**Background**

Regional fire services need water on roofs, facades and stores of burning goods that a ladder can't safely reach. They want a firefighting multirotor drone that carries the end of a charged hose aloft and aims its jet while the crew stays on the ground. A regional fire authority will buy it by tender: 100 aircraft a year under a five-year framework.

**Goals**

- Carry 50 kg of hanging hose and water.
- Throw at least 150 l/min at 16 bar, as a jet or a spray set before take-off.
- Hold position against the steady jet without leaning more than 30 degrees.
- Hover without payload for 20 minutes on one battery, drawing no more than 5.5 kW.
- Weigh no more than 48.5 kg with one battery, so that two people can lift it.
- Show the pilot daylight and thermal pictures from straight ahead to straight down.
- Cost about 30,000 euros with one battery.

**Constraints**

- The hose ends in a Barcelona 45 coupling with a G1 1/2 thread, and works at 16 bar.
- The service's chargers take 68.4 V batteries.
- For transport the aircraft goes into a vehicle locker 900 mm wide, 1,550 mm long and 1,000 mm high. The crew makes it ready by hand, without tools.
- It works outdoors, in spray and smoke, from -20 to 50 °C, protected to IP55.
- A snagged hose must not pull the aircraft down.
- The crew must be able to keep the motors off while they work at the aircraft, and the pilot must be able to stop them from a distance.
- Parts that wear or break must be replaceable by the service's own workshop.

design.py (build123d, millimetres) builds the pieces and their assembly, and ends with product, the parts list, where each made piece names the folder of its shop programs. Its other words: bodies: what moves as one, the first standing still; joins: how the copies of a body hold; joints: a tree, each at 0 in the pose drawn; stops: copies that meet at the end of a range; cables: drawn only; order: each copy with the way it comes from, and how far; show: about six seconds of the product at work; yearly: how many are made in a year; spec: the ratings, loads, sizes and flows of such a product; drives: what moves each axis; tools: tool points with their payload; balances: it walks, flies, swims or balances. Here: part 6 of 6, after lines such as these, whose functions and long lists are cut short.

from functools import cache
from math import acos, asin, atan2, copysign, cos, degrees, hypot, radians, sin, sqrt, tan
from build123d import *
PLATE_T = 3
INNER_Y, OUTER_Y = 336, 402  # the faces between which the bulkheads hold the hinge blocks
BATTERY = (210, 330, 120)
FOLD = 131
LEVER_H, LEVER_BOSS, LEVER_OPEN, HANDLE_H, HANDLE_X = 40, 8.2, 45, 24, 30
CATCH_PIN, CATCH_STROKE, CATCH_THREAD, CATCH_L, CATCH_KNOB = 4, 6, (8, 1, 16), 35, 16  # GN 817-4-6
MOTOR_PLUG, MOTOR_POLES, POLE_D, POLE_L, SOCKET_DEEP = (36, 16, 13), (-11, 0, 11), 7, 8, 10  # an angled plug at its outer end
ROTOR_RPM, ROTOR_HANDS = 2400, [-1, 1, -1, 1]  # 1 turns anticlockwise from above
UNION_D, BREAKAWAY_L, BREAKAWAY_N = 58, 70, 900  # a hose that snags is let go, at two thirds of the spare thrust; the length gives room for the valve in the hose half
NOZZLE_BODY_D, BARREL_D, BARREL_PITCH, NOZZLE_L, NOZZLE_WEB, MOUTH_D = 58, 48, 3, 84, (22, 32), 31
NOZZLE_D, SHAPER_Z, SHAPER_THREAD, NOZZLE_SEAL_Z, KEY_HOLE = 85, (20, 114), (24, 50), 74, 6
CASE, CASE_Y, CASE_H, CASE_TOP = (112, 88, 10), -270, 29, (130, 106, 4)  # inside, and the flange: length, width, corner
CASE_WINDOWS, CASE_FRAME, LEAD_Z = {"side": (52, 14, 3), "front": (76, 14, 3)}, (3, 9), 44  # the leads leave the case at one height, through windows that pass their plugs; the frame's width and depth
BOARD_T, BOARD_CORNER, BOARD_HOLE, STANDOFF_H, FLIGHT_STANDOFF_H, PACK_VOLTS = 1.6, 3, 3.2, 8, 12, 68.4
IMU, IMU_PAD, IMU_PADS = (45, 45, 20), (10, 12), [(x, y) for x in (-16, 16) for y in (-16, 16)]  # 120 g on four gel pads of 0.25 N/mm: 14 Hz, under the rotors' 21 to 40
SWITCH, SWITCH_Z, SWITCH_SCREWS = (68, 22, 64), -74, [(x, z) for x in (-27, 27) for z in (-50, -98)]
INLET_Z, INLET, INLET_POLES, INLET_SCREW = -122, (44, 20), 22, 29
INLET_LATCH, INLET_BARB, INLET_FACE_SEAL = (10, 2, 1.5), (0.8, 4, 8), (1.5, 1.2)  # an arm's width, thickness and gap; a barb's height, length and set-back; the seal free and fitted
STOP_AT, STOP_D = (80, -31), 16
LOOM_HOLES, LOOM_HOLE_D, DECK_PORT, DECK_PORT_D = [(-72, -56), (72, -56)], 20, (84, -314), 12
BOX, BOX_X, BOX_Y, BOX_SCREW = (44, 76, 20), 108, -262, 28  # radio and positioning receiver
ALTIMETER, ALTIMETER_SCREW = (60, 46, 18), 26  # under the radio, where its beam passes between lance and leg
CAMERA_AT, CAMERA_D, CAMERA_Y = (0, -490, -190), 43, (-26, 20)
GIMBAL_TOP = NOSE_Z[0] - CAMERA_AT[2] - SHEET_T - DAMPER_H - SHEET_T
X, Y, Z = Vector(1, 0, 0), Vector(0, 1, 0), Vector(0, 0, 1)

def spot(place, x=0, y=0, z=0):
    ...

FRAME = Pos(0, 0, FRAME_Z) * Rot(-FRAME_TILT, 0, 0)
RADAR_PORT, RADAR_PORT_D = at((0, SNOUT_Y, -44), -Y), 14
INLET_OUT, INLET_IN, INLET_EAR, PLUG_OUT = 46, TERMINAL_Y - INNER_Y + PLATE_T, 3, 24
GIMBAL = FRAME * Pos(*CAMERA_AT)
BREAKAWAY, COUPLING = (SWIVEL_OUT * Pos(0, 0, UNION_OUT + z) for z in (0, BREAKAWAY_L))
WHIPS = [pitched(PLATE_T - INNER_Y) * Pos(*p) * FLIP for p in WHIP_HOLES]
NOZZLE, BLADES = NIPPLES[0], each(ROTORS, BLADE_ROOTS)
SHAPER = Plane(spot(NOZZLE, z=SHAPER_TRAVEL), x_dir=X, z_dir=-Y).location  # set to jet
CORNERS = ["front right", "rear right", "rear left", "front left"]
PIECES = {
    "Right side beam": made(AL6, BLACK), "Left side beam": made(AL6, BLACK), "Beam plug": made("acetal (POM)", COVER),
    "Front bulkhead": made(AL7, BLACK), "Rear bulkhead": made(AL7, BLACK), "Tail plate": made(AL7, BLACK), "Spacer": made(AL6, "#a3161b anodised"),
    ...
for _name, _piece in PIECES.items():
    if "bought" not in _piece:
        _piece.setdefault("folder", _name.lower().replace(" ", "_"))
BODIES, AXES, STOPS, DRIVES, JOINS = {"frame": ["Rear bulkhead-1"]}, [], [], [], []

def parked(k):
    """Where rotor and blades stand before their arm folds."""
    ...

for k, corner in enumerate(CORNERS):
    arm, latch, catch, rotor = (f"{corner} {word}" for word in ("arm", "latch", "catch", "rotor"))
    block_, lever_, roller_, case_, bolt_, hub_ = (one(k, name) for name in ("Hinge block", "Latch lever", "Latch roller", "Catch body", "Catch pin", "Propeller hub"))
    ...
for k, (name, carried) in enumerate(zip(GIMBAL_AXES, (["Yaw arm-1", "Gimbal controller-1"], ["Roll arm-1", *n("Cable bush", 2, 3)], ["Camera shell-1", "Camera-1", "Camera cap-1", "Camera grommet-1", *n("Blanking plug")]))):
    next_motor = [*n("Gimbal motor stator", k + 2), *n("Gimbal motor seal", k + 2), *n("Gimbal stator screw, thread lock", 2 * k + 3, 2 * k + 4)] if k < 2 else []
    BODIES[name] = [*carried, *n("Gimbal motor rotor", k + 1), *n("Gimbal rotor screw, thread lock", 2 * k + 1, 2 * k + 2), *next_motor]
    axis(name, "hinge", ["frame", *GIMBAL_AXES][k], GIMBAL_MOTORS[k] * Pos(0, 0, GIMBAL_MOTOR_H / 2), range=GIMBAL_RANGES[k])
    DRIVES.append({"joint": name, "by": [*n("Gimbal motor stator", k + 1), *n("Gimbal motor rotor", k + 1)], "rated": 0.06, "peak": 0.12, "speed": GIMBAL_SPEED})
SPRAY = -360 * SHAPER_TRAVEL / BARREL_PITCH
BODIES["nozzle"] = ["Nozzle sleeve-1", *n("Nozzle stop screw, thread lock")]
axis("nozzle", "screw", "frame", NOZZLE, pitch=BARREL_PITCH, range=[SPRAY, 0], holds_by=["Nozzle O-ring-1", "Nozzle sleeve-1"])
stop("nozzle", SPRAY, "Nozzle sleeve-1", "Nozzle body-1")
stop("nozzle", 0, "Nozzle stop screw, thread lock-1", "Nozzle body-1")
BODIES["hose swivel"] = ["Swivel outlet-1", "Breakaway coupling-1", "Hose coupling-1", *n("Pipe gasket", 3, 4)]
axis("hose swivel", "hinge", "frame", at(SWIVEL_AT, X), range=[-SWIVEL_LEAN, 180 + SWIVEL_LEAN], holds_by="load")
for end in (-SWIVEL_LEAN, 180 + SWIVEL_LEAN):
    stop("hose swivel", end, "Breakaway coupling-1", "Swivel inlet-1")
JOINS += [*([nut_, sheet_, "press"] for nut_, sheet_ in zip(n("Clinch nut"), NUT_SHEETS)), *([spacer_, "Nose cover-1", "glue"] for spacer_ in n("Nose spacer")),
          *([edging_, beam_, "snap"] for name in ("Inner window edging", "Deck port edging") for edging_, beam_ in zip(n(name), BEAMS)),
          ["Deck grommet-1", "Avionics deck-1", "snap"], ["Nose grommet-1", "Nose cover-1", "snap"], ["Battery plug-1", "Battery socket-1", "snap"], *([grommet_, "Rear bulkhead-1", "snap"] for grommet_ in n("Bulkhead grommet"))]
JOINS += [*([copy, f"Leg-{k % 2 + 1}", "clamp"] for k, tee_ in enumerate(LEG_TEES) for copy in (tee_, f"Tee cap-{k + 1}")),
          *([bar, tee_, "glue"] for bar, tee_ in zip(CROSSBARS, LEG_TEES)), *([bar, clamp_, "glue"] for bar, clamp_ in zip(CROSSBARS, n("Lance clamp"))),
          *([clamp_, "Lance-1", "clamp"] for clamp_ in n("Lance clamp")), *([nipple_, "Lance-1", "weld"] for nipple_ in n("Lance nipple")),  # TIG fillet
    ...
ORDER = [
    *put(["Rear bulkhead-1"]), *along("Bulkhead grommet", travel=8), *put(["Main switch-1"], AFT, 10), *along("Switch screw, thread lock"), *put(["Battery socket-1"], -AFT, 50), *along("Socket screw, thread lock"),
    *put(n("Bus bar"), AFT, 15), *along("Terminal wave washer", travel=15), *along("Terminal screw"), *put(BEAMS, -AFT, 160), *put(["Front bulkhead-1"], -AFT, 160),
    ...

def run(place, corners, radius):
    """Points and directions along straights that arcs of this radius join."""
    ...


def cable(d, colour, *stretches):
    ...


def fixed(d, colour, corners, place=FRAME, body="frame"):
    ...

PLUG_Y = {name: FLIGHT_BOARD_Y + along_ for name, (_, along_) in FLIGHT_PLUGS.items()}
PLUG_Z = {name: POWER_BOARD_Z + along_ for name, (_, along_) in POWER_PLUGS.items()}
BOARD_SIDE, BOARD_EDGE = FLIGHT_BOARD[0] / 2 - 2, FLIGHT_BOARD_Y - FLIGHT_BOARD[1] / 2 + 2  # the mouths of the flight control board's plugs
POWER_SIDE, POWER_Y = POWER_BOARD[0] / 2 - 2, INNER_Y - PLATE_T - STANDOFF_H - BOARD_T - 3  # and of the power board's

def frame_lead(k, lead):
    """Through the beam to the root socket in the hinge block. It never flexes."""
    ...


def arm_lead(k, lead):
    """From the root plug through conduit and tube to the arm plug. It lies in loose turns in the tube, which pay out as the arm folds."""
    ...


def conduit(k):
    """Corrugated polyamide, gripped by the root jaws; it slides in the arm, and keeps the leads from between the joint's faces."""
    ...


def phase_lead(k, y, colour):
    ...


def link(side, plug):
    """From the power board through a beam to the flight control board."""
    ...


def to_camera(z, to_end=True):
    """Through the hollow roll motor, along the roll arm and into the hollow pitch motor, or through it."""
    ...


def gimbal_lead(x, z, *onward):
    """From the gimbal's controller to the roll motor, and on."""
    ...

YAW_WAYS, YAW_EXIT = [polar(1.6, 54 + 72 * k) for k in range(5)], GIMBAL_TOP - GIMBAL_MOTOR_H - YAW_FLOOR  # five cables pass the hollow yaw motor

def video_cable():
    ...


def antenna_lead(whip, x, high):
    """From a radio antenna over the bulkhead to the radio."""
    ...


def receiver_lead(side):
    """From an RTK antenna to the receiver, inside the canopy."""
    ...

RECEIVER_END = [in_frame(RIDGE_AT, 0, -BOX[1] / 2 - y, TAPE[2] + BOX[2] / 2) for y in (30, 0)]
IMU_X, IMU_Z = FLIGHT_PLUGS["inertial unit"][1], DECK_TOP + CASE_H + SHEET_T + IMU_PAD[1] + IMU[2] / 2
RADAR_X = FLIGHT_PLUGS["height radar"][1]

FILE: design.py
# Rails
#   68.4 V, 640 A peak: battery (fuse and protection inside), battery plug, bus bars, main switch, lugs, 16 mm2 silicone pairs (160 A peak each), root plugs, arm plugs, speed controllers
#   68.4 V, 1.3 A: the main switch's fused tap, to the power board's two converters, each behind a fuse of its own, and to the main switch's enable line
#   12 V, 1.6 A, 1.1 A used: flight converter, left link, flight control board; from there through current limiters to radio (0.9 A), RTK receiver and inertial unit (0.4 A each)
#   12 V, 3.3 A, 2.3 A used: payload converter, right link; from there through current limiters to both radars (0.4 A each) and the gimbal controller with the camera (2.2 A)
#   5 V and 3.3 V: flight control board, for its own chips, through diodes from either 12 V rail
# With any one outlet shorted, its limiter and the other loads together stay under their converter's current.
# Each rotor motor: three 16 mm2 phase leads and an angled plug on the sensorless speed controller under it, which the flight control board commands over CAN.
# Each gimbal motor and its encoder: one lead from the gimbal controller. Radars and gimbal: CAN. Radio, RTK receiver and inertial unit: serial. Antennas: coaxial cable.
# The camera's pictures go to the radio's network port by a cable of their own, through the three hollow gimbal motors.
# The enable line is fed from the pack through doubled contacts in latched plugs, and a capacitor behind the stop button bridges half a second. The pilot cuts it by radio,
# from outside the rotors: that takes both the radio's stop output and the controller's, which it gives only on a coded message, so no one wire or chip drops the aircraft.
# Should the controller hang, the speed controllers stop for want of commands. The stop button keeps them off while the crew works at the aircraft.
# The frame's harnesses are drawn in from the hinges, lugs first. An arm's own is drawn in from its pod; the arm comes off with it, once the root jaws are out and the root plug is pulled.
# The links pass the beams' ports with their contacts crimped on, which are then clicked into their housings.
# The leads of nose, canopy and inertial unit are plugged in through the case's open windows, before its glands and lid go on.
CABLES = [
    *(cable(12, colour, ("frame", run(FRAME, [(x, BATTERY[1] / 2, 110), (x, 212, 110), (x, 212, INLET_Z), (x, INNER_Y - PLATE_T - INLET_OUT - INLET_FACE_SEAL[1] - PLUG_OUT, INLET_Z)], 42)))
      for x, colour in ((INLET_POLES / 2, "red"), (-INLET_POLES / 2, "black"))),
    *(stretch(k, lead) for k in range(4) for lead in range(3) for stretch in (frame_lead, arm_lead)), *(conduit(k) for k in range(4)),
    *(phase_lead(k, y, colour) for k in range(4) for y, colour in zip(MOTOR_POLES, ("red", "yellow", "black"))),
    fixed(4, "black", [(SWITCH[0] / 2, 349, -55), (68, 349, -55), (68, POWER_Y, -55), (POWER_SIDE + 3.5, POWER_Y, PLUG_Z["tap"]), (POWER_SIDE, POWER_Y, PLUG_Z["tap"])]),
    fixed(3, "red", [(STOP_AT[0], OUTER_Y + PLATE_T - 19, STOP_AT[1]), (STOP_AT[0], 344, STOP_AT[1]), (73, 344, -54), (73, POWER_Y, -54), (POWER_SIDE, POWER_Y, PLUG_Z["stop"])]),
    link(-1, "link"), link(1, "payload"),
    fixed(3, "black", [(x, PLUG_Y["radio"], LEAD_Z) for x in (BOARD_SIDE, BOX_X - BOX[0] / 2)]), antenna_lead(WHIPS[0], BOX_X - 14, 56), antenna_lead(WHIPS[1], BOX_X - 8, 60),
    fixed(3, "black", [(-BOARD_SIDE, PLUG_Y["receiver"], LEAD_Z), (-90, PLUG_Y["receiver"], LEAD_Z), (-90, PLUG_Y["receiver"], 75), (-60, -225, 110), (0, -260, 135), *RECEIVER_END]),  # long enough to lift the canopy
    fixed(2, "grey", [(IMU_X, BOARD_EDGE, LEAD_Z), (IMU_X, -332, LEAD_Z), (IMU_X, -332, 72), (IMU_X + 25, -310, IMU_Z), (IMU_X + 25, CASE_Y, IMU_Z), (IMU[0] / 2, CASE_Y, IMU_Z)]),  # a limp loop, which doesn't bridge the gel
    fixed(3, "black", [(RADAR_X, BOARD_EDGE, LEAD_Z), (RADAR_X, -324, LEAD_Z), (RADAR_X, -348, 48), (66, -348, 48), (*DECK_PORT, LEAD_Z), (*DECK_PORT, 12), (DECK_PORT[0], BOX_Y - ALTIMETER[1] / 2, 12)]),
    fixed(3, "black", [(-20, BOARD_EDGE, LEAD_Z), (-20, -330, LEAD_Z), (-20, -347, 52), (-20, -440, 52), (-10, -506, -40), spot(RADAR_PORT, z=-20), spot(RADAR_PORT)]),
    receiver_lead(1), receiver_lead(-1),
    *(cable(1.6, colour, ("frame", run(FRAME, [(x, BOARD_EDGE, LEAD_Z), (x, -330, LEAD_Z), (x, -347, 52), (x, CAMERA_AT[1] + y, 52), (x, CAMERA_AT[1] + y, CAMERA_AT[2] + GIMBAL_TOP)], 8)),
            ("gimbal yaw", run(GIMBAL, [(x, y, YAW_EXIT), (x, y, 75), (x, 15, 75)], 6))) for (x, y), colour in zip(YAW_WAYS[:2], ("red", "black"))),
    *(cable(1.2, colour, ("frame", run(GIMBAL, [(x, y, GIMBAL_TOP - 3), (x, y, GIMBAL_TOP - 8)], 5)),
            ("gimbal yaw", run(GIMBAL, [(x, y, YAW_EXIT), (x, y, 72.5), (x, 15, 72.5)], 5))) for (x, y), colour in zip(YAW_WAYS[2::2], ("red", "black"))),
    gimbal_lead(1.5, 0), gimbal_lead(0, 0, *to_camera(0, False)), gimbal_lead(0, -1.5, *to_camera(-1.5)), video_cable(),
]


def all_four(word, value):
    return {f"{corner} {word}": value for corner in CORNERS}


PARKED = {name: value for k in range(4) for name, value in parked(k).items()}
SHOW = [
    {"move": {"nozzle": SPRAY / 2, "hose swivel": 70, **all_four("rotor", 180)}, "seconds": 0.6},
    {"move": {**all_four("rotor", 900), "hose swivel": 0, "gimbal yaw": -80, "gimbal roll": 30, "gimbal pitch": 30}, "seconds": 1, "steady": True},
    {"move": {**all_four("rotor", 1980), "gimbal yaw": 80, "gimbal roll": -30, "gimbal pitch": 90}, "seconds": 1.4, "steady": True},
    {"move": {**{name: 2160 + value for name, value in PARKED.items() if name.endswith("rotor")}, "gimbal yaw": 0, "gimbal roll": 0, "gimbal pitch": 0}, "seconds": 1},
    {"move": {**{name: value for name, value in PARKED.items() if "blade" in name}, **all_four("catch", CATCH_STROKE)}, "seconds": 0.8},
    {"move": all_four("latch", LEVER_OPEN), "seconds": 0.4},
    *({"move": {f"{end} {side} arm": FOLD for side in ("right", "left")}, "seconds": 0.8} for end in ("rear", "front")),
]


def plain(value):
    """The same as plain lists and numbers."""
    if isinstance(value, dict):
        return {key: plain(v) for key, v in value.items()}
    if isinstance(value, (list, tuple, Vector)):
        return [plain(v) for v in value]
    return round(value, 6) if isinstance(value, float) else value


product = plain({
    "name": "Hose-fed firefighting quadcopter drone",
    "yearly": 100,
    "pieces": PIECES,
    "bodies": BODIES,
    "joins": JOINS,
    "joints": AXES,
    "stops": STOPS,
    "drives": DRIVES,
    "tools": [{"on": "Hose coupling-1", "at": spot(COUPLING, z=22), "payload_kg": 50}],  # the hanging hose and its water
    "balances": True,
    "cables": CABLES,
    "order": ORDER,
    "show": SHOW,
    "spec": {
        "grams": 48500,
        "volts": PACK_VOLTS, "watts": 5500, "run_hours": 0.33,  # in hover without payload
        "celsius": [-20, 50], "use": "outdoor, wet", "rpm": ROTOR_RPM,
        "ip": 55,  # boards and terminals lie in gasketed rooms; the rotors' windings are varnished, and all other electrics are potted or sealed units
        "mates": [["Lance nipple-2", "G1 1/2"]],
        "flows": [{"of": "water", "bar": 16, "in": spot(COUPLING, z=15), "out": spot(SHAPER, z=SHAPER_Z[1] - 9), "bore": 8}],  # by area: the ring between lip and baffle
        "loads": [{"on": "Nozzle body-1", "newtons": 530, "way": Y, "at": spot(NOZZLE, z=NOZZLE_WEB[0])},  # three times the steady recoil, for the kick as the hose is charged
                  *({"on": "Hose coupling-1", "newtons": pull, "way": -Z, "at": spot(COUPLING, z=15)} for pull in (490, BREAKAWAY_N)),
                  {"in": "Lance-1", "bar": 16}, {"in": "Nozzle body-1", "bar": 16}],
    },
})
